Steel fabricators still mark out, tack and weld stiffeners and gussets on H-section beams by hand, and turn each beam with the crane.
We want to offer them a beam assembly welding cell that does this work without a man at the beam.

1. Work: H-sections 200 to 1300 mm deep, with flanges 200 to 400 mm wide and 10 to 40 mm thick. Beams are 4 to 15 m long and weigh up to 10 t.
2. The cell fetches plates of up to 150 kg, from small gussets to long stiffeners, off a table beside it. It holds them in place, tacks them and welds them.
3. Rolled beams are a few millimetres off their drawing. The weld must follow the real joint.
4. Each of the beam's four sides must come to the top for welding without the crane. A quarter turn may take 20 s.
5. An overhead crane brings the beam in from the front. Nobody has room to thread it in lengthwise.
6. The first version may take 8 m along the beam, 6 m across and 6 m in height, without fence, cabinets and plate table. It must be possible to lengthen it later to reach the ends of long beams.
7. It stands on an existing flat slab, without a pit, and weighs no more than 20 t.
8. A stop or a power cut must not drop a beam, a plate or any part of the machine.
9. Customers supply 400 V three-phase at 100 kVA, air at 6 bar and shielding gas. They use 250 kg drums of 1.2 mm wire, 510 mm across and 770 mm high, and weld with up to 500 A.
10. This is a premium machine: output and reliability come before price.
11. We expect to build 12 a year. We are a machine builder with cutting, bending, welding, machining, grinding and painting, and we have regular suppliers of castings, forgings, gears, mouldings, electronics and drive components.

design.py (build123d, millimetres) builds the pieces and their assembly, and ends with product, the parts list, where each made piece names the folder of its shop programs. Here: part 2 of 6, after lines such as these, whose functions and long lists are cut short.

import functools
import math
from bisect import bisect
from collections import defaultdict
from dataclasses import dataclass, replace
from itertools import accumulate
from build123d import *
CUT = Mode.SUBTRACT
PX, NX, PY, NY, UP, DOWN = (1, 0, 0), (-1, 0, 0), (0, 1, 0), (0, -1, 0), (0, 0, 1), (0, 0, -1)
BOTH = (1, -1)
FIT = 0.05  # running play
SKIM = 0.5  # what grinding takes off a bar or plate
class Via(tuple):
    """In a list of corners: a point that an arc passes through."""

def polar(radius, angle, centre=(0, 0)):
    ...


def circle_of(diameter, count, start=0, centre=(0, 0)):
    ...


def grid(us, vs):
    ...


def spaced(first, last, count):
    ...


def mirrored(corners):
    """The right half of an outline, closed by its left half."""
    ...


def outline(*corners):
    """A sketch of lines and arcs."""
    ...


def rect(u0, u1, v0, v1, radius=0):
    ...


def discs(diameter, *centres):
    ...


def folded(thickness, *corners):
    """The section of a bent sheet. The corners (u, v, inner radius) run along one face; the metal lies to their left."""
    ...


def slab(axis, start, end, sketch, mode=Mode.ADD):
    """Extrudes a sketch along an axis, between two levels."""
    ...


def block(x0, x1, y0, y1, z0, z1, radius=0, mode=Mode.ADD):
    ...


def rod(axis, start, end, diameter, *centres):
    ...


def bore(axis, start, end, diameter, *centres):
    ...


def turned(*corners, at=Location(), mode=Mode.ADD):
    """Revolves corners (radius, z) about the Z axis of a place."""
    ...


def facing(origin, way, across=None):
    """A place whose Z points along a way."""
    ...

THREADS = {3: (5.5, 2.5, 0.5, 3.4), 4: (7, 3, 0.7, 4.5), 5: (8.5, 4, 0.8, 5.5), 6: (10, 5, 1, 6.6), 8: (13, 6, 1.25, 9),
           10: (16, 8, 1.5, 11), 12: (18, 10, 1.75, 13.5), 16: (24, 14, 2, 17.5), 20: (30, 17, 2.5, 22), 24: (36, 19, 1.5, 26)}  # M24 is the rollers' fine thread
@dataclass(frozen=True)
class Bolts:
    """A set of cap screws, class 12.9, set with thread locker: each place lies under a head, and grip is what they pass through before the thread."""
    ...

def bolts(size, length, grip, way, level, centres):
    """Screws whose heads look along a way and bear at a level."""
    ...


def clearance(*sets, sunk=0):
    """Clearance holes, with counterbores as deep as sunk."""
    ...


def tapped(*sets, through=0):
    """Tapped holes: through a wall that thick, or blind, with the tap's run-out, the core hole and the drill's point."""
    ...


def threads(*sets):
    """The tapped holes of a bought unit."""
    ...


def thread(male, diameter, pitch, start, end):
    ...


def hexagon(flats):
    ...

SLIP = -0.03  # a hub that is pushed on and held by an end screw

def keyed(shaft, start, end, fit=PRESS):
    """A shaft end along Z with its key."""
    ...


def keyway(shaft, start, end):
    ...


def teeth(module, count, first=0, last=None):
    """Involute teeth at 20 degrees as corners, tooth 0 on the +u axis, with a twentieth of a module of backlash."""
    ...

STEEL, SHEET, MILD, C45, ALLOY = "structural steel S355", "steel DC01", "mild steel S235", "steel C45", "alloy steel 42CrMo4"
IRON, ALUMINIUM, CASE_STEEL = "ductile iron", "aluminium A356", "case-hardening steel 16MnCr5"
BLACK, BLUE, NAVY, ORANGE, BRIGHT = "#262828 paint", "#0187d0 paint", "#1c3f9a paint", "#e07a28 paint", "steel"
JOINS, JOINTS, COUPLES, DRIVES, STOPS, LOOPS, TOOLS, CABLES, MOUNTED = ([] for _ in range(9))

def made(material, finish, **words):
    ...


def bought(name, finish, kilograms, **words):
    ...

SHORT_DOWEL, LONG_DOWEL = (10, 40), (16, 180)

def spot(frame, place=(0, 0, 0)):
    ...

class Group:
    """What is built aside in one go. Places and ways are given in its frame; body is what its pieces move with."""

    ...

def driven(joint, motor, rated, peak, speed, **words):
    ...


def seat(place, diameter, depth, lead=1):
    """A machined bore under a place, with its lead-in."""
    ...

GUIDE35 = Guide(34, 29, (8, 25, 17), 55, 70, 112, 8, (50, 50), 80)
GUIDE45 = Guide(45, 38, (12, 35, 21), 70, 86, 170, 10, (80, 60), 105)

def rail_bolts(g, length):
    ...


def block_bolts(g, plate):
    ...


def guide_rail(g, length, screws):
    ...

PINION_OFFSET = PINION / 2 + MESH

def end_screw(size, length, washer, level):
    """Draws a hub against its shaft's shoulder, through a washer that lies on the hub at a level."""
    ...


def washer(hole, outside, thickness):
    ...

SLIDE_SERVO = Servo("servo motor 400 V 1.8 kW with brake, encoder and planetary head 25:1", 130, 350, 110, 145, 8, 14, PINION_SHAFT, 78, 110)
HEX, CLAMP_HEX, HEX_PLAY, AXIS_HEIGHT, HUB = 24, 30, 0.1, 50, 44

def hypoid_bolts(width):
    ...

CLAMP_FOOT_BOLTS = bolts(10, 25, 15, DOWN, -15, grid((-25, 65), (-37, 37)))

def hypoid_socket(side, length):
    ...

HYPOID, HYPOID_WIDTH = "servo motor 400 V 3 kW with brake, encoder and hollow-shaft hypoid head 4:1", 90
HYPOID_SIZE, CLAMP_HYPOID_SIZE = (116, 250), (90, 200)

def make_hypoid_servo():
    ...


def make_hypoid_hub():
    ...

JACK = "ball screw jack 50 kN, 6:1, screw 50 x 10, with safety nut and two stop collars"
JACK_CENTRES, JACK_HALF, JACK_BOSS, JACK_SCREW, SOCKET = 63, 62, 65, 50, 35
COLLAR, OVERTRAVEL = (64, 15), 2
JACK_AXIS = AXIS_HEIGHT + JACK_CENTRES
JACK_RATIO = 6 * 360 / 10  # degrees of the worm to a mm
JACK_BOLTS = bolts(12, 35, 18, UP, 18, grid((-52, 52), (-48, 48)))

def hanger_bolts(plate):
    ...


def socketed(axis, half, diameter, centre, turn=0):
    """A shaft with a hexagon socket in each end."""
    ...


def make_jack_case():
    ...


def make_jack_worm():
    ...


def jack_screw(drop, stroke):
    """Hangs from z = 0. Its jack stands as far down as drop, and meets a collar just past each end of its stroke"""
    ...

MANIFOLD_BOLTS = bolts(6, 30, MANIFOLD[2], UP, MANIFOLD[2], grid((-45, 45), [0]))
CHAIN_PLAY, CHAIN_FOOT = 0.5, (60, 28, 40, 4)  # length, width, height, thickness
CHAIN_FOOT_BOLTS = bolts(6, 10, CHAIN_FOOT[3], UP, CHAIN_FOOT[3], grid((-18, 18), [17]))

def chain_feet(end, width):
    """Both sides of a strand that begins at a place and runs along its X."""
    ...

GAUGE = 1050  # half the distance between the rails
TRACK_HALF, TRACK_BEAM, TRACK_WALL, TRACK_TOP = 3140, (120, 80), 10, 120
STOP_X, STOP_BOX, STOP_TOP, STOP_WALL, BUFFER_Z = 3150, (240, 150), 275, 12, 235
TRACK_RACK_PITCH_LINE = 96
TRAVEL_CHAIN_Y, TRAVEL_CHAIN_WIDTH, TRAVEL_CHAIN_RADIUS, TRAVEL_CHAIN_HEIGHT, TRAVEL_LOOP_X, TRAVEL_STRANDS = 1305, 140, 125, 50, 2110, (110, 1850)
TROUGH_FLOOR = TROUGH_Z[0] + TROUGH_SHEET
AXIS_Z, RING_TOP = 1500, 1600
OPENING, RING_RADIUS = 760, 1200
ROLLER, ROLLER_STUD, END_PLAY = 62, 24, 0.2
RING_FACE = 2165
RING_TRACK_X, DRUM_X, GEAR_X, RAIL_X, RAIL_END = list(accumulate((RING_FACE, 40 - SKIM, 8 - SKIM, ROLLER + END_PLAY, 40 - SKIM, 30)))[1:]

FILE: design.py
FRAME_X, FRAME_TOP, KEEPER_X = 2350, 1597, (2220, 2270)
FRAME_BACK = FRAME_X + 30 - SKIM
SIDE_Y, SIDE_THICK = 1150, 25
BASE_UNDER = TRACK_TOP + GUIDE35.height
BASE = BASE_UNDER + 25
TOE_X, HEEL_X = 3105, 1790
COVER_X, COVER_Y, COVER_BACK, COVER_END, COVER_LOW, COVER_SHEET = 2260, (1010, 1210), 2590, 3110, 100, 3
COVER_KNEE, COVER_TOE, COVER_RADIUS = 460, 378, 40
APRON_TOP, APRON_HALF, APRON_LOW, APRON_SHEET = 370, 900, 60, 4
RING_MODULE, RING_TEETH, RING_PINION_TEETH, RING_PINION_SHAFT = 6, 300, 22, 45
PINION_Y = RING_MODULE * (RING_TEETH + RING_PINION_TEETH) / 2
PINION_PHASE = Rot(0, 0, 180 / RING_PINION_TEETH)
RING_RAIL, RING_CIRCLE, RAIL_LEAD, DRUM_RADIUS, RING_TRACK_RADIUS = (824, 864), 842, (3, 95), 858, 889  # RAIL_LEAD: its ends taper by so much from this angle on
CARRIAGE_BLOCKS = (1900, 2960)


def on_ring(radius, angles):
    """Places (y, z) at angles from the bottom of the ring."""
    return [polar(radius, a - 90, (0, AXIS_Z)) for a in angles]


def arc_band(inner, outer, top=RING_TOP):
    end = lambda r: math.sqrt(r * r - (top - AXIS_Z) ** 2)
    return outline((end(inner), top), Via((0, AXIS_Z - inner)), (-end(inner), top), (-end(outer), top), Via((0, AXIS_Z - outer)), (end(outer), top))


def either(*angles):
    return [s * a for a in angles for s in BOTH]


def on_spoke(x, radius, angle):
    """A place whose Z looks at the ring's axis, and whose X runs along it."""
    return facing((x, *on_ring(radius, [angle])[0]), (0, *polar(1, angle + 90)), PX)


# The ring runs on rollers only: radial ones outside and inside its rail, and axial ones in its groove, which take the beam's overhang either way
# Under a rated beam a radial roller bears up to 15 kN, and an axial one 28; past 170 degrees the empty ring wedges them with 55, until it hangs on both pinions
ROLLERS = on_ring(RING_RAIL[1] + ROLLER / 2 + FIT, either(4, 14, 28, 48, 66, 76, 81, 85.5, 90, 94.5)) + on_ring(RING_RAIL[0] - ROLLER / 2 - FIT, either(20, 55, 76, 81, 86, 94.5))
KEEPER, AXIAL_ANGLES = (891, 992), sorted(either(6, 18, 30, 42, 54, 66, 76, 85.5, 94))
AXIAL_STUDS = Bolts(ROLLER_STUD, 28, 0, tuple(on_spoke((DRUM_X + GEAR_X) / 2, KEEPER[0], a) for a in AXIAL_ANGLES))
POST, POST_SCREWS, HORN_POST = 60, 950, 20
POSTS = [on_spoke(KEEPER_X[1], KEEPER[1], a) for a in either(6, 18, 30, 42, 54, 66, 76, 83)]
HORN_POSTS = [facing((KEEPER_X[1], s * (KEEPER[1] - 5), FRAME_TOP - HORN_POST / 2), (0, -s, 0), PX) for s in BOTH]
POST_BOLTS, HORN_POST_BOLTS = (bolts(12, 150, FRAME_X - KEEPER_X[0], NX, KEEPER_X[0] - KEEPER_X[1], centres) for centres in (grid((-18, 18), [KEEPER[1] - POST_SCREWS]), grid([0], (17, 43))))
KEEPER_BOLTS = replace(POST_BOLTS, places=POST_BOLTS.at(*POSTS).places + HORN_POST_BOLTS.at(*HORN_POSTS).places)
RING_BOLTS = bolts(12, 170, RAIL_X - RING_FACE, NX, RING_FACE, on_ring(RING_CIRCLE, RING_BOLT_ANGLES := spaced(-93, 93, 25)))
RING_DOWELS = on_ring(RING_CIRCLE, either(sum(RING_BOLT_ANGLES[-3:-1]) / 2))

# The ring's energy chain bends both ways: its inner strand lies on a band of the ring, its outer strand in a trough of the frame, and its loop follows at half the ring's speed
RING_CHAIN_X, RING_STRANDS, RING_CHAIN_HEIGHT, RING_CHAIN_END, RING_LOOP = (2208, 2266), (1014, 1188), 34, 87, -9  # the angles of its ends and of its loop
INNER_BAND, OUTER_BAND, BAND, GUARD = 1000, 1190, 5, 3
RING_CHAIN_MIDDLE = sum(RING_CHAIN_X) / 2
RING_SIDES = {s: Pos(RING_CHAIN_MIDDLE, 0, 0) * Rot(0, 0, 90 - 90 * s) for s in BOTH}
RING_BAND_HALF = 28
RING_BANDS = {s: Pos(RING_TRACK_X + RING_BAND_HALF, 0, 0) * Rot(0, 0, 90 - 90 * s) for s in BOTH}
OUTER_BAND_BOLTS = bolts(6, 12, BAND, PY, OUTER_BAND + BAND, grid((-14, 14), [1540]))
INNER_BAND_BOLTS = bolts(5, 10, BAND, NY, INNER_BAND, grid((-14, 14), [1540]))
CHAIN_ARM_AT = {s: Pos(TRAVEL_LOOP_X - TRAVEL_STRANDS[0] + CHAIN_FOOT[0] / 2, 0, TROUGH_FLOOR + 2 * TRAVEL_CHAIN_RADIUS + CHAIN_PLAY) * Rot(0, 0, 90 - 90 * s) for s in BOTH}
CHAIN_ARM_FEET = chain_feet(Pos(-CHAIN_FOOT[0] / 2, TRAVEL_CHAIN_Y + TRAVEL_CHAIN_WIDTH / 2, 0) * Rot(180, 0, 0), TRAVEL_CHAIN_WIDTH)

WORM_CENTRES, WORM_X, WORM_RATIO, WORM_DOWELS = 100, 60, 50, ((152, 0), (45, 72))
WORM_BOXES = [Pos(FRAME_BACK, 0, AXIS_Z) * Rot(a, 0, 0) * facing((0, PINION_Y, 0), PX, PY) for a in (0, 180)]
WORM_BOLTS = bolts(12, 35, 15, UP, 15, grid((-46, 152), (-72, 72)))
SHAFT_X, SHAFT_Y, SHAFT_Z = FRAME_BACK + WORM_X, PINION_Y + WORM_CENTRES, BASE + AXIS_HEIGHT
BEVEL_BOXES = [Pos(SHAFT_X, s * SHAFT_Y, BASE) * Rot(0, 0, 90 - 90 * s) for s in BOTH]
BEVEL_BOLTS = bolts(10, 30, 12, UP, 12, grid((-40, 40), (-62, 62)))
BEVEL_REACH, WORM_REACH = 85, 88
TURN_SERVO_AT = Pos(SHAFT_X, 0, BASE)
TRAVEL_X, TRAVEL_PLATE = 2760, (910, 935)
TRAVEL_SERVO_AT = facing((TRAVEL_X, TRAVEL_PLATE[0], TRACK_RACK_PITCH_LINE + PINION_OFFSET), PY)
CARRIAGE_BLOCK_BOLTS = block_bolts(GUIDE35, 25).at(*[Pos(x, s * GAUGE, TRACK_TOP) for x in CARRIAGE_BLOCKS for s in BOTH])
COVER_Y_SCREW = SIDE_Y + SIDE_THICK / 2
APRON_BOLTS = bolts(8, 16, APRON_SHEET, PX, TOE_X + APRON_SHEET, grid((-700, 0, 700), [(BASE + BASE_UNDER) / 2]))
APRON_PROPS, APRON_PROP_BOLT = [Pos(0, s * 420, 0) for s in BOTH], bolts(8, 16, APRON_SHEET, PX, TOE_X + APRON_SHEET, [(0, APRON_TOP - 25)])
SOCKET_CABLE_HOLE = (2930, 560)
HEEL_MANIFOLDS = [facing((1970, s * (SIDE_Y + SIDE_THICK), 165), (0, s, 0)) for s in BOTH]

LIFT_RAIL_Y, LIFT_RAIL, LIFT_BLOCKS, LIFT_STROKE = 930, (400, 1400), (480, 680), 650
LIFT_PLATE_X, LIFT_Z, LIFT_SCREW_Y, LIFT_SHAFT_Z, LIFT_HEAD_Z, LIFT_WEB_Y = (2555, 2575), (380, 760), 790, 660, 1455, (860, 875)
LIFT_RAILS = [facing((FRAME_BACK, s * LIFT_RAIL_Y, sum(LIFT_RAIL) / 2), PX, UP) for s in BOTH]
LIFT_RAIL_BOLTS = rail_bolts(GUIDE35, LIFT_RAIL[1] - LIFT_RAIL[0])
LIFT_JACKS = [facing((LIFT_PLATE_X[0], s * LIFT_SCREW_Y, LIFT_SHAFT_Z), NX, DOWN) for s in BOTH]
LIFT_SERVO_AT = facing((LIFT_PLATE_X[0], 300, LIFT_SHAFT_Z), NX, DOWN)
LIFT_HEAD, BRACKET_TOP = 30, 20
LIFT_EAR_X = FRAME_BACK + GUIDE35.height
LIFT_EAR_BOLTS = block_bolts(GUIDE35, 20).at(*[facing((FRAME_BACK, 0, z), PX, UP) for z in LIFT_BLOCKS])

TABLE_RAIL_Y, TABLE_RAIL, TABLE_BLOCKS, TABLE_STROKE = 890, (720, 1610), (785, 900), 650
TABLE_BACK = (RING_FACE - GUIDE35.height - 25, RING_FACE - GUIDE35.height)
TABLE_FRONT, TABLE_TOP, TABLE_HALF, TABLE_RADIUS, TABLE_SCREW_Y, TABLE_SHAFT_Z = (1840, 1855), 750, 920, 1450, 1052, 600
TABLE_RAILS = [facing((RING_FACE, s * TABLE_RAIL_Y, sum(TABLE_RAIL) / 2), NX, UP) for s in BOTH]
TABLE_RAIL_BOLTS = rail_bolts(GUIDE35, TABLE_RAIL[1] - TABLE_RAIL[0])
TABLE_BLOCK_BOLTS = block_bolts(GUIDE35, 25).at(*[facing((RING_FACE, s * TABLE_RAIL_Y, z), NX, UP) for s in BOTH for z in TABLE_BLOCKS])
TABLE_JACKS = [facing((TABLE_BACK[0], s * TABLE_SCREW_Y, TABLE_SHAFT_Z), NX, DOWN) for s in BOTH]
TABLE_SERVO_AT = facing((TABLE_BACK[0], 70, TABLE_SHAFT_Z), NX, DOWN)
BRACKET_Z, BRACKET_HALF, BRACKET_TIP, BRACKET_LOW, BRACKET_BACK = 1560, 66, 1890, 1320, RING_FACE - 12
CABLE_WINDOW = (-48, 20, 1460, 1550, 10)  # through a bracket and the ring's plate, from the jack's screw

# Each jaw is undercut at its root, and wedges a flange of 8 to 50 down on the table as it closes; a flat side is gripped by the finger above
# A quarter turn lays 49 kN on the lower jaw. A beam 1300 deep and 400 wide then pulls the upper hook with 80 kN, and pushes it open with 31 against the self-locking screw
# Blocks and rail lie in milled grooves, which take up to 92 kN across a block; the finger's root bears 150 MPa
JAW_Z, JAW_OPEN, JAW_SHUT, JAW_TOP, JAW_FOOT, JAW_BLOCKS = 690, 660, 25, 1020, (640, 746), (62, 240)
HOOK_DEPTH, HOOK_THROAT, HOOK_ANGLE, JAW_GROOVE, RAIL_GROOVE = 76, 8, 30, 5, 3
JAW_HOLES = ((125, 790), (70, 880), (55, 980))  # hold it on the mill
JAW_RAIL_X = TABLE_BACK[0] + RAIL_GROOVE
JAW_X = (JAW_RAIL_X - GUIDE45.height - 40, JAW_RAIL_X - GUIDE45.height + JAW_GROOVE)
JAW_HEEL, JAW_LUG, JAW_LUG_HALF = JAW_BLOCKS[1] + GUIDE45.block_length / 2, (120, 160), 35  # behind the jaw's face
JAW_RAIL_HALF, JAW_RAIL_AT = JAW_OPEN + JAW_HEEL, facing((JAW_RAIL_X, 0, JAW_Z), NX, PY)
JAW_RAIL_BOLTS = rail_bolts(GUIDE45, 2 * JAW_RAIL_HALF)
# The welding current leaves the beam by the bare jaws, each with a cable of its own, so that none passes a guide, nut or roller
RETURN_X, RETURN_BOLT, RETURN_BLOCK_AT = 1955, bolts(12, 20, 4, UP, 4, [(0, 0)]), facing((TABLE_BACK[0], 0, 150), NX, UP)
RETURN_BLOCK_BOLTS = bolts(8, 20, 6, UP, 6, grid((-45, 45), [0]))
CLAMP_X = TABLE_FRONT[1] + AXIS_HEIGHT
CLAMP_SERVO_AT = facing((TABLE_FRONT[1], -55, JAW_Z), PX, DOWN)
CLAMP_SCREW, CLAMP_LEAD, CLAMP_JOURNAL, CLAMP_NUT, SUPPORT, THRUST_NUT = 28, 5, 20, 42, 20, 20
NUT_BOLTS = bolts(6, 25, 15, UP, 15, circle_of(58, 4, 45))
SUPPORT_BOLTS = bolts(8, 30, SUPPORT, UP, SUPPORT, grid((-27, 27), [0]))
TABLE_END = 25
TABLE_END_Y = (TABLE_HALF - TABLE_END, TABLE_HALF)
TABLE_FRONT_BOLTS = bolts(12, 35, 15, NX, TABLE_FRONT[0], grid([0], spaced(510, 660, 4)))
TABLE_SEAM, TABLE_GUSSET = 475, (20, 985)
TABLE_GUSSETS, TABLE_GUSSET_BOLT = [Pos(0, s * TABLE_RAIL_Y, 0) for s in BOTH], bolts(10, 40, 25, PX, TABLE_BACK[1], [(0, TABLE_GUSSET[1] - 15)])
TABLE_ENDS = [Pos(0, s * sum(TABLE_END_Y) / 2, 0) for s in BOTH]


def on_screw(side, distance):
    """A place on the clamp screw that looks outward."""
    return facing((CLAMP_X, side * distance, JAW_Z), (0, side, 0))


def cover_bolts(y):
    return [bolts(8, 16, COVER_SHEET, UP, RING_TOP, grid((2400, 2510), [y])), bolts(8, 16, COVER_SHEET, PX, COVER_END, [(y, 290)])]


@made(STEEL, BLACK)
def make_carriage_base():
    with BuildPart() as part:
        arm = GAUGE - 80
        slab("Z", BASE_UNDER, BASE, outline((HEEL_X, SIDE_Y), (HEEL_X, arm), (FRAME_X - 20, arm, 30), (FRAME_X - 20, -arm, 30), (HEEL_X, -arm), (HEEL_X, -SIDE_Y), (TOE_X, -SIDE_Y), (TOE_X, SIDE_Y)))
        block(TRAVEL_X - 90, TRAVEL_X + 90, 460, TRAVEL_PLATE[1], BASE_UNDER, BASE, mode=CUT)
        block(TRAVEL_X - 50, TRAVEL_X + 50, TRAVEL_PLATE[1], GAUGE - 25, BASE_UNDER, BASE, mode=CUT)
        block(2560, 2980, -800, -200, BASE_UNDER, BASE, 40, CUT)
        bore("Z", BASE_UNDER, BASE, 50, SOCKET_CABLE_HOLE)
        clearance(CARRIAGE_BLOCK_BOLTS)
        tapped(BEVEL_BOLTS.at(*BEVEL_BOXES), hypoid_bolts(HYPOID_WIDTH).at(TURN_SERVO_AT), through=25)
        tapped(APRON_BOLTS)
    return part.part


@made(STEEL, BLACK)
def make_carriage_side():
    with BuildPart() as part:
        top, back, inner = FRAME_TOP, COVER_BACK - 12, KEEPER_X[1]
        slab("Y", -SIDE_THICK / 2, SIDE_THICK / 2, outline((HEEL_X, 140), (COVER_END - COVER_SHEET, 140), (COVER_END - COVER_SHEET, 325), (COVER_END - 60, COVER_TOE - 12), (back, COVER_KNEE - 20, 60),
                                                             (back, top - 40), (back - 40, top), (inner, top), (inner, 380, 30), (1930, 380), (HEEL_X, 280)))
        slab("Y", -SIDE_THICK, SIDE_THICK, rect(2405, 2535, 500, 1500, 50), CUT)
        tapped(*cover_bolts(0))
        tapped(MANIFOLD_BOLTS.at(Pos(0, -COVER_Y_SCREW, 0) * HEEL_MANIFOLDS[0]), through=SIDE_THICK)
    return part.part


@made(STEEL, BLACK, threads=[thread(False, ROLLER_STUD, 1.5, (FRAME_X, *c), (FRAME_BACK, *c)) for c in ROLLERS])
def make_frame_plate():
    """Ground on both faces, and drilled when the carriage is welded."""
    with BuildPart() as part:
        slab("X", FRAME_X, FRAME_BACK, rect(-SIDE_Y, SIDE_Y, BASE, FRAME_TOP))
        bore("X", FRAME_X, FRAME_BACK, 2 * OPENING, (0, AXIS_Z))
        bore("X", FRAME_X, FRAME_BACK, 62, *on_ring(PINION_Y, either(90)))
        bore("X", FRAME_X, FRAME_BACK, ROLLER_STUD, *ROLLERS)
        bore("X", FRAME_X, FRAME_BACK, SHORT_DOWEL[0], *[spot(box, (*c, 0))[1:] for box in WORM_BOXES for c in WORM_DOWELS])
        slab("X", FRAME_X, FRAME_BACK, rect(-600, 600, 290, 440, 60), CUT)
        tapped(KEEPER_BOLTS, WORM_BOLTS.at(*WORM_BOXES), LIFT_RAIL_BOLTS.at(*LIFT_RAILS), through=FRAME_BACK - FRAME_X)
    return part.part


@made(STEEL, BLACK)
def make_travel_motor_plate():
    with BuildPart() as part:
        centre = TRAVEL_SERVO_AT.position.Z
        slab("Y", *TRAVEL_PLATE, rect(TRAVEL_X - 90, TRAVEL_X + 90, centre - 74, centre + 74))
        seat(TRAVEL_SERVO_AT * Rot(180, 0, 0), SLIDE_SERVO.pilot, 25)
        tapped(SLIDE_SERVO.bolts().at(TRAVEL_SERVO_AT), through=25)
    return part.part


@made(STEEL, BLACK)
def make_bumper_plate():
    with BuildPart() as part:
        slab("X", -10, 10, rect(-60, SIDE_Y - GAUGE, BASE, 275))
        bore("X", -10, 10, 12, (0, BUFFER_Z))
    return part.part


@made(STEEL, BLACK)
def make_lift_head():
    with BuildPart() as part:
        x = LIFT_PLATE_X[0] - JACK_AXIS
        slab("Z", LIFT_HEAD_Z, LIFT_HEAD_Z + LIFT_HEAD, outline((FRAME_BACK, -48), (x + 48, -48, 30), (x + 48, 48, 30), (FRAME_BACK, 48)))
        clearance(hanger_bolts(LIFT_HEAD).at(Pos(x, 0, LIFT_HEAD_Z)))
    return part.part


APRON_SOCKETS = [(-846, 290), (650, 290), (650, 145)]


@made(SHEET, BLACK)
def make_apron():
    with BuildPart() as part:
        x = TOE_X + APRON_SHEET
        slab("Y", -APRON_HALF, APRON_HALF, folded(APRON_SHEET, (x, APRON_LOW), (x, APRON_TOP, 4), (LIFT_PLATE_X[1] + 15, APRON_TOP, 4), (LIFT_PLATE_X[1] + 15, BASE + 125)))
        clearance(APRON_BOLTS, APRON_PROP_BOLT.at(*APRON_PROPS))
        bore("X", TOE_X, x, THREADS[20][3], *APRON_SOCKETS)
    return part.part


@made(STEEL, BLACK)
def make_apron_prop():
    with BuildPart() as part:
        block(TOE_X - 15, TOE_X, -20, 20, BASE, APRON_TOP - 10)
        tapped(APRON_PROP_BOLT, through=15)
    return part.part


def cover_line(radius):
    return [(COVER_END, 240), (COVER_END, COVER_TOE, radius), (COVER_BACK, COVER_KNEE, radius), (COVER_BACK, RING_TOP, radius), (COVER_X, RING_TOP)]


@made(SHEET, BLUE)
def make_tower_panel():
    with BuildPart() as part:
        line = cover_line(COVER_RADIUS + COVER_SHEET)
        line[2] = (*line[2][:2], COVER_RADIUS)
        slab("Y", -COVER_SHEET / 2, COVER_SHEET / 2, outline((COVER_X, COVER_LOW), (COVER_END, COVER_LOW), *line[1:]))
    return part.part


def tower_rim(side):
    slab("Y", side * COVER_Y[0], side * (COVER_Y[1] - COVER_SHEET), folded(COVER_SHEET, (COVER_END, COVER_LOW), *cover_line(COVER_RADIUS)[1:-1], (KEEPER_X[1], RING_TOP)))
    slab("X", COVER_END - 10, COVER_END, outline((side * COVER_Y[0], COVER_LOW), (side * COVER_Y[0], 305), (side * (GAUGE + 85), 280), (side * (COVER_Y[1] - 25), 160), (side * (COVER_Y[1] - 25), COVER_LOW)), CUT)
    clearance(*cover_bolts(side * COVER_Y_SCREW))


@made(SHEET, BLUE)
def make_tower_rim_far():
    with BuildPart() as part:
        tower_rim(1)
    return part.part


@made(SHEET, BLUE)
def make_tower_rim_near():
    with BuildPart() as part:
        tower_rim(-1)
    return part.part


@bought("sealed track roller 62 x 24, stud M24 x 1.5, eccentric that is set from the front, 60 kN static", "blackened steel", 0.7, threads=[thread(True, ROLLER_STUD, 1.5, (0, 0, 0), (0, 0, -28))])
def make_cam_roller():
    with BuildPart() as part:
        turned((0, -28), (ROLLER_STUD / 2, -28), (ROLLER_STUD / 2, 0), (22, 0), (22, 5), (ROLLER / 2, 5, 1), (ROLLER / 2, 29, 1), (0, 29))
        slab("Z", 19, 29, hexagon(14), CUT)
    return part.part


def keeper_post(width, screws):
    """Ground to suit the frame as welded"""
    slab("X", 0, FRAME_X - KEEPER_X[1], rect(-width / 2, width / 2, 0, POST))
    clearance(screws)


@made(STEEL, "blackened steel")
def make_keeper_post():
    with BuildPart() as part:
        keeper_post(POST, POST_BOLTS)
    return part.part


@made(STEEL, "blackened steel")
def make_horn_post():
    with BuildPart() as part:
        keeper_post(HORN_POST, HORN_POST_BOLTS)
    return part.part


def keeper_edge(stock=0):
    """The corners of the keeper's inner edge, which has a flat for each roller."""
    r, last = KEEPER[0] - stock, math.radians(AXIAL_ANGLES[-1] - 90)
    end = (r - (FRAME_TOP - AXIS_Z) * math.sin(last)) / math.cos(last)
    return [(-end, FRAME_TOP), *(on_ring(r / math.cos(math.radians(b - a) / 2), [(a + b) / 2])[0] for a, b in zip(AXIAL_ANGLES, AXIAL_ANGLES[1:])), (end, FRAME_TOP)]


def keeper_blank(stock):
    with BuildPart() as part:
        end = math.sqrt(KEEPER[1] ** 2 - (FRAME_TOP - AXIS_Z) ** 2)
        slab("X", *KEEPER_X, outline(*keeper_edge(stock), (end, FRAME_TOP), Via((0, AXIS_Z - KEEPER[1])), (-end, FRAME_TOP)))
        for s in BOTH:
            slab("X", *KEEPER_X, rect(s * (PINION_Y - 30), s * (PINION_Y + 90), AXIS_Z - 30, AXIS_Z + 30, 25), CUT)  # for a pinion's end screw
    return part.part


@made(STEEL, BLACK, threads=threads(AXIAL_STUDS))
def make_keeper_plate():
    with BuildPart() as part:
        add(keeper_blank(0))
        clearance(KEEPER_BOLTS)
        tapped(AXIAL_STUDS)
    return part.part


@made(SHEET, BLACK)
def make_chain_guard():
    """The trough's back wall, which keeps the chain from the gears"""
    with BuildPart() as part:
        slab("X", KEEPER_X[1] - GUARD, KEEPER_X[1], arc_band(KEEPER[1], OUTER_BAND + BAND, FRAME_TOP))
        for s in BOTH:
            slab("X", KEEPER_X[1] - GUARD, KEEPER_X[1], rect(s * 1065, s * 1172, 1495, 1580, 15), CUT)
    return part.part


def rolled_band(radius, half, screws):
    """Half a band, from the ring's bottom to a horn, with the straight ends that the rolls leave."""
    outside, flat = radius + BAND, 2
    start, corner = on_ring(outside / math.cos(math.radians(flat)), [0.03])[0], on_ring(outside / math.cos(math.radians(45 - flat / 2)), [45 + flat / 2])[0]
    slab("X", -half, half, folded(BAND, start, (*corner, radius), (outside, FRAME_TOP)))
    clearance(screws)


@made(STEEL, "#a9adb0 paint")
def make_ring_rim():
    with BuildPart() as part:
        rolled_band(OUTER_BAND, KEEPER_X[1] - GUARD - RING_CHAIN_MIDDLE, OUTER_BAND_BOLTS)
    return part.part


@made(STEEL, BLACK)
def make_ring_band():
    with BuildPart() as part:
        rolled_band(INNER_BAND, RING_BAND_HALF, INNER_BAND_BOLTS)
    return part.part


def ring_chain_outline(inset, end):
    inner, outer, half = RING_STRANDS[0] + inset, RING_STRANDS[1] - inset, RING_CHAIN_HEIGHT - 2 * inset
    at = lambda radius, angle: on_ring(radius, [angle])[0]
    crown = lambda reach: Via(polar(reach, RING_LOOP + 180, at((inner + outer) / 2, RING_LOOP)))
    hairpin = lambda a, b: [at(a, end), Via(at(a, 40)), at(a, RING_LOOP), crown(abs(b - a) / 2), at(b, RING_LOOP), Via(at(b, 40)), at(b, end)]
    return outline(*hairpin(inner, outer), *hairpin(outer - half, inner + half))


@bought("energy chain 34 x 58 with reverse bend, radius 70, with its fixed-end bracket", "#3a3c3e plastic", 4, threads=threads(OUTER_BAND_BOLTS))
def make_ring_chain():
    with BuildPart() as part:
        half = (RING_CHAIN_X[1] - RING_CHAIN_X[0]) / 2
        slab("X", -half, half, ring_chain_outline(0, RING_CHAIN_END))
        slab("X", 3 - half, half - 3, ring_chain_outline(4, RING_CHAIN_END + 1), CUT)
        slab("X", -half, half, outline((1182, 1425), (1185, 1425), (1188, 1505), (OUTER_BAND, 1505), (OUTER_BAND, 1560), (1182, 1560)))
        tapped(OUTER_BAND_BOLTS, through=8)
    return part.part


@bought("moving-end bracket for an energy chain 34 x 58", "zinc steel", 0.25, threads=threads(INNER_BAND_BOLTS))
def make_ring_chain_end():
    with BuildPart() as part:
        block(-26, 26, INNER_BAND + BAND, INNER_BAND + BAND + 6, 1440, 1555)
        tapped(INNER_BAND_BOLTS, through=6)
    return part.part


@made(STEEL, BLACK)
def make_chain_arm():
    """Takes the travel chain's moving end along"""
    with BuildPart() as part:
        block(-40, 40, SIDE_Y + SIDE_THICK, TRAVEL_CHAIN_Y + TRAVEL_CHAIN_WIDTH / 2 + 32, 0, 10)
        tapped(CHAIN_FOOT_BOLTS.at(*CHAIN_ARM_FEET), through=10)
    return part.part


def ring_holes(start, end):
    bore("X", start, end, THREADS[RING_BOLTS.size][3], *on_ring(RING_CIRCLE, RING_BOLT_ANGLES))
    bore("X", start, end, LONG_DOWEL[0], *RING_DOWELS)


def ring_rail_blank(stock=0):
    """Its ends taper, so that they run in between the rollers."""
    lead, angle = RAIL_LEAD
    end = lambda r: (math.sqrt(r * r - (RING_TOP - AXIS_Z) ** 2), RING_TOP)
    track = lambda r, side: on_ring(r + side * stock, [angle - 0.6 * stock])[0]
    inner, outer = track(RING_RAIL[0], -1), track(RING_RAIL[1], 1)
    right = [inner, end(RING_RAIL[0] + lead), end(RING_RAIL[1] - lead), outer]
    with BuildPart() as part:
        slab("X", RAIL_X, RAIL_END, outline(*right, Via((0, AXIS_Z - RING_RAIL[1] - stock)), *[(-y, z) for y, z in right[::-1]], Via((0, AXIS_Z - RING_RAIL[0] + stock))))
        tapped(RING_BOLTS, through=RAIL_END - RAIL_X)
        bore("X", RAIL_X, RAIL_END, LONG_DOWEL[0], *RING_DOWELS)
    return part.part


@made(ALLOY, BRIGHT)
def make_ring_rail():
    return ring_rail_blank()


RING_TIP = RING_MODULE * (RING_TEETH + 2) / 2


def ring_gear_blank(radius=RING_TIP):
    with BuildPart() as part:
        slab("X", GEAR_X, RAIL_X, arc_band(OPENING, radius))
        ring_holes(GEAR_X, RAIL_X)
    return part.part


@made(ALLOY, BLACK)
def make_ring_gear():
    """Its teeth and the face that the axial rollers run on are left bare."""
    with BuildPart() as part:
        slab("X", GEAR_X, RAIL_X, Pos(0, AXIS_Z) * outline(*teeth(RING_MODULE, RING_TEETH, RING_TEETH // 2 - 6, RING_TEETH + 6)))
        add(ring_gear_blank(RING_TIP + 1), mode=Mode.INTERSECT)
    return part.part


@made(STEEL, BLACK)
def make_ring_drum():
    with BuildPart() as part:
        slab("X", DRUM_X, GEAR_X, arc_band(OPENING, DRUM_RADIUS))
        ring_holes(DRUM_X, GEAR_X)
    return part.part


@made(ALLOY, BRIGHT)
def make_ring_track():
    with BuildPart() as part:
        slab("X", RING_TRACK_X, DRUM_X, arc_band(OPENING, RING_TRACK_RADIUS))
        ring_holes(RING_TRACK_X, DRUM_X)
    return part.part


def cable_window(side):
    low, high, *rest = CABLE_WINDOW
    return rect(side * low, side * high, *rest)


@made(STEEL, BLACK)
def make_ring_plate():
    with BuildPart() as part:
        slab("X", RING_FACE, RING_TRACK_X, arc_band(OPENING, RING_RADIUS))
        for s in BOTH:
            slab("X", RING_FACE, RING_TRACK_X, outline((s * 935, 1270, 15), (s * 1085, 1270, 15), (s * 1030, 1080), (s * 935, 910, 10)), CUT)
            slab("X", RING_FACE, RING_TRACK_X, outline(*[(s * y, z, 20) for y, z in (*on_ring(930, (14, 31, 48)), *on_ring(1110, (46, 30, 14)))]), CUT)
            slab("X", RING_FACE, RING_TRACK_X, Pos(s * TABLE_SCREW_Y, 0) * cable_window(s), CUT)
        ring_holes(RING_FACE, RING_TRACK_X)
        tapped(TABLE_RAIL_BOLTS.at(*TABLE_RAILS), through=RING_TRACK_X - RING_FACE)
    return part.part


RAIL_SHOULDER = (15, 6)


@made(STEEL, BLACK)
def make_rail_shoulder():
    """Beside a table rail: takes the beam's weight across it when the ring is turned"""
    with BuildPart() as part:
        half = (TABLE_RAIL[1] - TABLE_RAIL[0]) / 2
        block(-half, half - 2 * (TABLE_RAIL[1] - RING_TOP), -RAIL_SHOULDER[0] / 2, RAIL_SHOULDER[0] / 2, 0, RAIL_SHOULDER[1])
    return part.part


@made(STEEL, BLUE)
def make_bracket_top():
    with BuildPart() as part:
        block(BRACKET_TIP, BRACKET_BACK, -BRACKET_HALF, BRACKET_HALF, BRACKET_Z, BRACKET_Z + BRACKET_TOP)
        clearance(hanger_bolts(BRACKET_TOP).at(Pos(TABLE_BACK[0] - JACK_AXIS, 0, BRACKET_Z)))
    return part.part


@made(STEEL, BLUE)
def make_bracket_gusset():
    with BuildPart() as part:
        slab("Y", -6, 6, outline((BRACKET_TIP, BRACKET_Z), (BRACKET_TIP, BRACKET_Z - 10), (BRACKET_BACK - 20, BRACKET_LOW + 10), (BRACKET_BACK, BRACKET_LOW + 10), (BRACKET_BACK, BRACKET_Z)))
    return part.part


@made(STEEL, BLUE)
def make_bracket_back():
    with BuildPart() as part:
        slab("X", BRACKET_BACK, RING_FACE, rect(-100, 100, BRACKET_LOW, BRACKET_Z + 30, 6))
        slab("X", BRACKET_BACK, RING_FACE, rect(CABLE_WINDOW[0], -CABLE_WINDOW[0], *CABLE_WINDOW[2:]), CUT)
    return part.part


@made(CASE_STEEL, BRIGHT)
def make_ring_pinion():
    with BuildPart() as part:
        slab("Z", 0, RAIL_X - GEAR_X - 2, outline(*teeth(RING_MODULE, RING_PINION_TEETH)))
        keyway(RING_PINION_SHAFT, 0, RAIL_X - GEAR_X - 2)
    return part.part


WORM_BOX, BEVEL_BOX = "worm gearbox, 100 centres, 50:1, 1250 N m", "bevel gearbox, size 90, 1:1"
WORM, WORM_WHEEL = 66, 133

@bought(WORM_BOX, BLACK, 13)
def make_worm_box():
    with BuildPart() as part:
        block(-60, 166, -86, 86, 0, 15, 10)
        rod("Z", 2, 110, WORM_WHEEL + 18)
        slab("Y", -WORM_REACH + 2, WORM_REACH - 2, rect(WORM_CENTRES - 40, WORM_CENTRES + 40, 15, 105, 8))
        bore("Z", 0, 40, 56 + 2 * FIT)
        bore("Z", WORM_X - 20, WORM_X + 20, WORM_WHEEL + 2 * FIT)
        bore("Y", -WORM_REACH, WORM_REACH, HUB + 2 * FIT, (WORM_CENTRES, WORM_X))
        bore("Y", -35, 35, WORM + 2, (WORM_CENTRES, WORM_X))
        clearance(WORM_BOLTS)
        bore("Z", 0, WORM_BOLTS.grip, SHORT_DOWEL[0], *WORM_DOWELS)
    return part.part


@bought(WORM_BOX, BRIGHT, 2)
def make_worm():
    with BuildPart() as part:
        socketed("Y", WORM_REACH, HUB, (WORM_CENTRES, WORM_X), 30)
        rod("Y", FIT - 35, 35 - FIT, WORM, (WORM_CENTRES, WORM_X))
    return part.part


RING_PINION_AT = GEAR_X - FRAME_BACK + 1
END_WASHER = 6
RING_PINION_SCREW = end_screw(16, 40, END_WASHER, -RING_PINION_AT).at(Rot(180, 0, 0))  # DIN 332 centre hole


@bought("shaft end washer 17 x 50 x 6, hardened", "zinc steel", 0.08)
def make_large_end_washer():
    with BuildPart() as part:
        washer(17, 50, END_WASHER)
    return part.part


@bought(WORM_BOX, "bronze", 6, threads=threads(RING_PINION_SCREW))
def make_worm_wheel():
    with BuildPart() as part:
        rod("Z", WORM_X - 20 + FIT, WORM_X + 20 - FIT, WORM_WHEEL)
        rod("Z", RAIL_X - FRAME_BACK - 1, WORM_X, 56)
        keyed(RING_PINION_SHAFT, RING_PINION_AT + 1, RAIL_X - FRAME_BACK - 1, SLIP)
        tapped(RING_PINION_SCREW)
    return part.part


def bevel_outline(play):
    """A mitre gear on its socket shaft, its apex at z = 0."""
    return [(0, 23 - play), (22 + play, 23 - play), (33 + play, 34 - play), (33 + play, 38 + play), (HUB / 2 + play, 38 + play), (HUB / 2 + play, BEVEL_REACH), (0, BEVEL_REACH)]


BEVEL_WAYS = [facing((0, 0, AXIS_HEIGHT), NY), Pos(0, 0, AXIS_HEIGHT)]


@bought(BEVEL_BOX, BLACK, 5)
def make_bevel_box():
    with BuildPart() as part:
        block(-52, 52, -75, 75, 0, 12, 6)
        block(-45, 45, -48, 48, 12, AXIS_HEIGHT + 48, 6)
        rod("Z", AXIS_HEIGHT, AXIS_HEIGHT + BEVEL_REACH - 4, 60)
        rod("Y", 4 - BEVEL_REACH, 0, 56, (0, AXIS_HEIGHT))
        block(-36, 36, -38 - FIT, 36, AXIS_HEIGHT - 36, AXIS_HEIGHT + 38 + FIT, mode=CUT)
        for place in BEVEL_WAYS:
            turned((0, 0), (HUB / 2 + FIT, 0), (HUB / 2 + FIT, BEVEL_REACH), (0, BEVEL_REACH), at=place, mode=CUT)
        clearance(BEVEL_BOLTS)
    return part.part


@bought(BEVEL_BOX, BRIGHT, 0.8)
def make_bevel_gear():
    with BuildPart() as part:
        turned(*bevel_outline(0))
        rod("Z", BEVEL_REACH - 4 + FIT, BEVEL_REACH, HUB + 10)
        slab("Z", BEVEL_REACH - SOCKET, BEVEL_REACH, hexagon(HEX + HEX_PLAY), CUT)
    return part.part


def hex_shaft(length):
    slab("Y", -length / 2, length / 2, hexagon(HEX))


UPRIGHT_ENDS = (SHAFT_Z + BEVEL_REACH - SOCKET + 1, AXIS_Z - WORM_REACH + SOCKET - 1)


@made(C45, BRIGHT)
def make_turn_cross_shaft():
    with BuildPart() as part:
        hex_shaft(2 * (SHAFT_Y - BEVEL_REACH + SOCKET - 1))
    return part.part


@made(C45, BRIGHT)
def make_turn_upright_shaft():
    with BuildPart() as part:
        hex_shaft(UPRIGHT_ENDS[1] - UPRIGHT_ENDS[0])
    return part.part


@made(C45, BRIGHT)
def make_lift_shaft():
    with BuildPart() as part:
        hex_shaft(2 * (LIFT_SCREW_Y - JACK_HALF + SOCKET - 3))
    return part.part


@made(C45, BRIGHT)
def make_table_shaft():
    with BuildPart() as part:
        hex_shaft(2 * (TABLE_SCREW_Y - JACK_HALF + SOCKET - 3))
    return part.part


@bought("linear guide rail, size 35 x 1000", BRIGHT, 6.3)
def make_lift_rail():
    with BuildPart() as part:
        guide_rail(GUIDE35, LIFT_RAIL[1] - LIFT_RAIL[0], LIFT_RAIL_BOLTS)
    return part.part


@bought("linear guide rail, size 35 x 890", BRIGHT, 5.6)
def make_table_rail():
    with BuildPart() as part:
        guide_rail(GUIDE35, TABLE_RAIL[1] - TABLE_RAIL[0], TABLE_RAIL_BOLTS)
    return part.part


@bought("linear guide rail, size 45 x 1970", BRIGHT, 20.5)
def make_jaw_rail():
    with BuildPart() as part:
        guide_rail(GUIDE45, 2 * JAW_RAIL_HALF, JAW_RAIL_BOLTS)
    return part.part


@bought(JACK, BRIGHT, 16, threads=threads(hanger_bolts(0)))
def make_table_screw():
    with BuildPart() as part:
        jack_screw(BRACKET_Z - TABLE_SHAFT_Z, TABLE_STROKE)
    return part.part


@bought(JACK, BRIGHT, 14, threads=threads(hanger_bolts(0)))
def make_lift_screw():
    with BuildPart() as part:
        jack_screw(LIFT_HEAD_Z - LIFT_SHAFT_Z, LIFT_STROKE)
    return part.part


LIFT_BAR_HALF, HOOP_Y, HOOP_RADIUS, HOOP_ROD = 440, 620, 95, 16
LIFT_COVER_HALF, LIFT_COVER_SHEET = 785, 2
LIFT_COVER_BOLTS = bolts(6, 12, LIFT_COVER_SHEET, PX, LIFT_PLATE_X[1] + LIFT_COVER_SHEET, grid(spaced(-710, 710, 5), [645]) + grid((-120, 120), [700]))


def lift_outline(half):
    low, top = LIFT_Z
    return outline(*mirrored([(half, low), (half, top), (LIFT_BAR_HALF + 10, top), (LIFT_BAR_HALF + 10, top - 30)]))


@made(STEEL, BLACK)
def make_lift_plate():
    with BuildPart() as part:
        slab("X", *LIFT_PLATE_X, lift_outline(LIFT_WEB_Y[1]))
        for s in BOTH:
            slab("X", *LIFT_PLATE_X, rect(s * 450, s * 670, 470, 590, 40), CUT)  # hand holes to the jacks
        tapped(JACK_BOLTS.at(*LIFT_JACKS), hypoid_bolts(HYPOID_WIDTH).at(LIFT_SERVO_AT), LIFT_COVER_BOLTS, through=20)
    return part.part


@made(SHEET, BLACK)
def make_lift_cover():
    with BuildPart() as part:
        slab("X", LIFT_PLATE_X[1], LIFT_PLATE_X[1] + LIFT_COVER_SHEET, lift_outline(LIFT_COVER_HALF))
        clearance(LIFT_COVER_BOLTS)
    return part.part


@made(STEEL, BLACK)
def make_lift_bar():
    with BuildPart() as part:
        block(LIFT_PLATE_X[1] - 100, LIFT_PLATE_X[1], -LIFT_BAR_HALF, LIFT_BAR_HALF, LIFT_Z[1] - 30, LIFT_Z[1] + 10)
    return part.part


@made(STEEL, BLACK)
def make_lift_web():
    with BuildPart() as part:
        slab("Y", -7.5, 7.5, rect(LIFT_EAR_X + 20, LIFT_PLATE_X[0], LIFT_BLOCKS[0] - 50, LIFT_BLOCKS[1] + 50))
    return part.part


@made(STEEL, BLACK)
def make_lift_ear():
    with BuildPart() as part:
        half = LIFT_RAIL_Y - LIFT_WEB_Y[0]
        slab("X", LIFT_EAR_X, LIFT_EAR_X + 20, rect(-half, half, LIFT_BLOCKS[0] - 60, LIFT_BLOCKS[1] + 60, 6))
        clearance(LIFT_EAR_BOLTS)
    return part.part


@made(MILD, BLACK)
def make_lift_hoop():
    with BuildPart() as part:
        with BuildLine(Plane.YZ) as path:
            Line((-HOOP_RADIUS, 0), (-HOOP_RADIUS, 32))
            ThreePointArc((-HOOP_RADIUS, 32), (0, 32 + HOOP_RADIUS), (HOOP_RADIUS, 32))
            Line((HOOP_RADIUS, 32), (HOOP_RADIUS, 0))
        sweep(discs(HOOP_ROD, (0, -HOOP_RADIUS)), path.wire())
    return part.part


def table_arc(half):
    return AXIS_Z - math.sqrt(TABLE_RADIUS ** 2 - half ** 2)


def groove(start, end, width):
    return rect(start, end, JAW_Z - (width + FIT) / 2, JAW_Z + (width + FIT) / 2)


@made(STEEL, BLACK)
def make_table_back():
    with BuildPart() as part:
        wing, jack, horn = 1195, 698, TABLE_RAIL_Y
        right = [(1150, 545), (wing, 660), (wing, 1080), (1130, 1080), (1130, jack, 10), (horn + 88, jack, 4), (horn + 45, JAW_TOP), (horn - 45, JAW_TOP), (horn - 75, TABLE_TOP, 10)]
        slab("X", *TABLE_BACK, outline(Via((0, table_arc(0))), (TABLE_HALF + 60, table_arc(TABLE_HALF + 60)), *mirrored(right), (-TABLE_HALF - 60, table_arc(TABLE_HALF + 60))))
        for s in BOTH:
            slab("X", *TABLE_BACK, outline(*[(s * y, z, 30) for y, z in ((200, 540), (800, 540), (560, 290), (200, 170))]), CUT)
        slab("X", TABLE_BACK[0], JAW_RAIL_X, groove(-wing, wing, GUIDE45.width), CUT)
        clearance(TABLE_BLOCK_BOLTS, TABLE_GUSSET_BOLT.at(*TABLE_GUSSETS))
        tapped(JACK_BOLTS.at(*TABLE_JACKS), hypoid_bolts(HYPOID_WIDTH).at(TABLE_SERVO_AT), JAW_RAIL_BOLTS.at(JAW_RAIL_AT), RETURN_BLOCK_BOLTS.at(RETURN_BLOCK_AT), through=25)
    return part.part


@made(STEEL, BLACK)
def make_table_front():
    with BuildPart() as part:
        slab("X", *TABLE_FRONT, rect(-TABLE_HALF, TABLE_HALF, TABLE_SEAM, TABLE_TOP - 20))
        clearance(TABLE_FRONT_BOLTS.at(*TABLE_ENDS), CLAMP_FOOT_BOLTS.at(CLAMP_SERVO_AT))
    return part.part


@made(STEEL, BLACK)
def make_table_skirt():
    with BuildPart() as part:
        side = table_arc(TABLE_HALF)
        slab("X", TABLE_FRONT[1] - 12, TABLE_FRONT[1], outline((TABLE_HALF, side), (TABLE_HALF, TABLE_SEAM), (-TABLE_HALF, TABLE_SEAM), (-TABLE_HALF, side), Via((0, table_arc(0)))))
    return part.part


@made(STEEL, BLACK)
def make_table_gusset():
    with BuildPart() as part:
        (thick, top), front, back = TABLE_GUSSET, TABLE_FRONT[0] + 5, TABLE_BACK[0]
        slab("Y", -thick / 2, thick / 2, outline((front, TABLE_TOP), (back, TABLE_TOP), (back, top), (back - 30, top), (front, TABLE_TOP + 5)))
        tapped(TABLE_GUSSET_BOLT)
    return part.part


@made(STEEL, BLACK)
def make_table_top():
    with BuildPart() as part:
        block(TABLE_FRONT[0], TABLE_FRONT[0] + 120, -TABLE_HALF, TABLE_HALF, TABLE_TOP - 20, TABLE_TOP)
    return part.part


@made(STEEL, BLACK)
def make_table_end():
    """The jack shaft and the jaw pass over its step; the clamp screw drops into its slot."""
    with BuildPart() as part:
        front, back, top, step, slot = TABLE_FRONT[1], CLAMP_X + AXIS_HEIGHT, TABLE_TOP - 22, TABLE_SHAFT_Z - 20, CLAMP_JOURNAL / 2 + 2
        slab("Y", -TABLE_END / 2, TABLE_END / 2, outline((front, 380), (TABLE_BACK[0], 380), (TABLE_BACK[0], step), (back, step, 25), (back, top), (CLAMP_X + slot, top), (CLAMP_X + slot, JAW_Z),
                                                         Via((CLAMP_X, JAW_Z - slot)), (CLAMP_X - slot, JAW_Z), (CLAMP_X - slot, top), (front, top)))
        tapped(TABLE_FRONT_BOLTS)
        tapped(SUPPORT_BOLTS.at(on_screw(1, TABLE_END / 2)), through=TABLE_END)
    return part.part


def jaw_bolts(side, face=0):
    return block_bolts(GUIDE45, 40).at(*[facing((JAW_RAIL_X, side * (face + y), JAW_Z), NX, PY) for y in JAW_BLOCKS])


def jaw(side):
    (low, top), throat = JAW_FOOT, TABLE_TOP + HOOK_THROAT
    hook = [(0, throat + HOOK_DEPTH * math.tan(math.radians(HOOK_ANGLE))), (HOOK_DEPTH, throat, 5), (HOOK_DEPTH, top, 5)]
    corners = [(0, JAW_TOP), *hook, (-JAW_SHUT, top), (-JAW_SHUT, low), (JAW_HEEL, low), (JAW_HEEL, top), (185, top, 20), (105, JAW_TOP)]
    slab("X", *JAW_X, outline(*[(side * y, *rest) for y, *rest in corners]))
    slab("X", JAW_X[1] - JAW_GROOVE, JAW_X[1], groove(-side * JAW_SHUT, side * JAW_HEEL, GUIDE45.block_width), CUT)
    bore("X", *JAW_X, 11, *[(side * y, z) for y, z in JAW_HOLES])
    clearance(jaw_bolts(side))


@made(STEEL, "blackened steel")
def make_jaw():
    with BuildPart() as part:
        jaw(1)
    return part.part


@made(STEEL, "blackened steel")
def make_opposite_jaw():
    with BuildPart() as part:
        jaw(-1)
    return part.part


def return_seat(y, side, up=-1):
    """Under a jaw's lug; its X looks toward the table's middle."""
    return facing((RETURN_X, y, JAW_Z + up * JAW_LUG_HALF), (0, 0, up), (0, -side, 0))


@made(STEEL, "blackened steel")
def make_jaw_lug():
    with BuildPart() as part:
        half = (JAW_LUG[1] - JAW_LUG[0]) / 2
        block(CLAMP_X - 40, JAW_X[0], -half, half, JAW_Z - JAW_LUG_HALF, JAW_Z + JAW_LUG_HALF)
        bore("Y", -half, half, CLAMP_NUT + 1, (CLAMP_X, JAW_Z))
        tapped(NUT_BOLTS.at(on_screw(1, half)), RETURN_BOLT.at(*[return_seat(0, 1, up) for up in BOTH]))
    return part.part


LUG_END, LUG_BARREL = 55, 18


@bought("tinned copper cable lug 70 x M12", "tin", 0.05)
def make_cable_lug():
    with BuildPart() as part:
        block(-13, 30, -12, 12, 0, RETURN_BOLT.grip, 4)
        rod("X", 24, LUG_END, LUG_BARREL, (0, LUG_BARREL / 2))
        clearance(RETURN_BOLT)
    return part.part


@bought("insulated junction block 500 A with three cable clamps", "black plastic", 0.6)
def make_return_block():
    with BuildPart() as part:
        block(-57, 57, -20, 20, 0, RETURN_BLOCK_BOLTS.grip, 6)
        block(-32, 32, -50, 50, 0, 60, 8)
        clearance(RETURN_BLOCK_BOLTS)
    return part.part


CLAMP_SET = "twin lead screw Tr28 x 5, right and left hand, with bronze nuts"
CLAMP_END = TABLE_HALF + SUPPORT + THRUST_NUT + 2


@bought(CLAMP_SET, BRIGHT, 8.2, threads=[thread(True, CLAMP_JOURNAL, 1.5, (0, s * (TABLE_HALF + SUPPORT), 0), (0, s * CLAMP_END, 0)) for s in BOTH])
def make_clamp_screw():
    with BuildPart() as part:
        slab("Y", -100, 100, hexagon(CLAMP_HEX))
        rod("Y", 3 - TABLE_END_Y[0], TABLE_END_Y[0] - 3, CLAMP_SCREW)
        rod("Y", -CLAMP_END, CLAMP_END, CLAMP_JOURNAL)
    return part.part


@bought(CLAMP_SET, "bronze", 1.2)
def make_clamp_nut():
    with BuildPart() as part:
        rod("Z", JAW_LUG[0] - JAW_LUG[1], TABLE_END_Y[0] - JAW_OPEN - JAW_LUG[1], CLAMP_NUT)
        rod("Z", 0, NUT_BOLTS.grip, 70)
        bore("Z", -100, 100, CLAMP_SCREW + 2 * FIT)
        clearance(NUT_BOLTS)
    return part.part


@bought("flanged plain bearing 20 with thrust face, aluminium bronze", "bronze", 0.3)
def make_screw_support():
    with BuildPart() as part:
        block(-38, 38, -19, 19, 0, SUPPORT, 14)
        bore("Z", 0, SUPPORT, CLAMP_JOURNAL + 2 * FIT)
        clearance(SUPPORT_BOLTS)
    return part.part


@bought("precision lock nut M20 x 1.5 with locking pins", "blackened steel", 0.12, threads=[thread(False, CLAMP_JOURNAL, 1.5, (0, 0, 0), (0, 0, THRUST_NUT))])
def make_thrust_nut():
    with BuildPart() as part:
        washer(CLAMP_JOURNAL, 38, THRUST_NUT)
        with PolarLocations(19, 4):
            Box(4, 5, 2 * THRUST_NUT, mode=CUT)
    return part.part


def jack_drive(group, joint, body, fixed, jacks, servo_at, shaft_make, screw_make, hanger_z, hanger_plate, stroke):
    """A servo, a hexagon shaft and two jacks that climb their hanging screws; returns their group, the bolts of its feet and those of the hangers."""
    shaft, centre = joint + " shaft", spot(servo_at, (0, 0, AXIS_HEIGHT))
    train = Group(joint + " drive", body, group.frame)
    train.put(shaft_make, Pos(centre[0], 0, centre[2]) * Rot(0, 90, 0), body=shaft)
    motor = train.unit(servo_at, PY, 1200, (make_hypoid_servo, body), (make_hypoid_hub, shaft))
    hangers = []
    for place in jacks:
        hangers.append(Pos(*spot(place, (0, 0, JACK_AXIS))[:2], hanger_z))
        parts = [train.enter(make_jack_case.title, place, body), train.enter(make_jack_worm.title, place, shaft), train.enter(screw_make.title, hangers[-1], fixed)]
        train.step(parts, (0, math.copysign(1, place.position.Y), 0), 80)
    group.spins(shaft, body, centre, PY, joint, JACK_RATIO, (parts[1], parts[0]))
    STOPS.extend({"joint": joint, "at": at, "between": [parts[0], parts[2]]} for at in (-OVERTRAVEL, stroke + OVERTRAVEL))
    # 9.8 N m x 4 x 6 on a lead of 10, at 55 per cent
    driven(joint, motor, 80000, 160000, 20)
    group.socket(joint, servo_at * hypoid_socket(*HYPOID_SIZE), body)
    return train, [JACK_BOLTS.at(*jacks), hypoid_bolts(HYPOID_WIDTH).at(servo_at)], hanger_bolts(hanger_plate).at(*hangers)
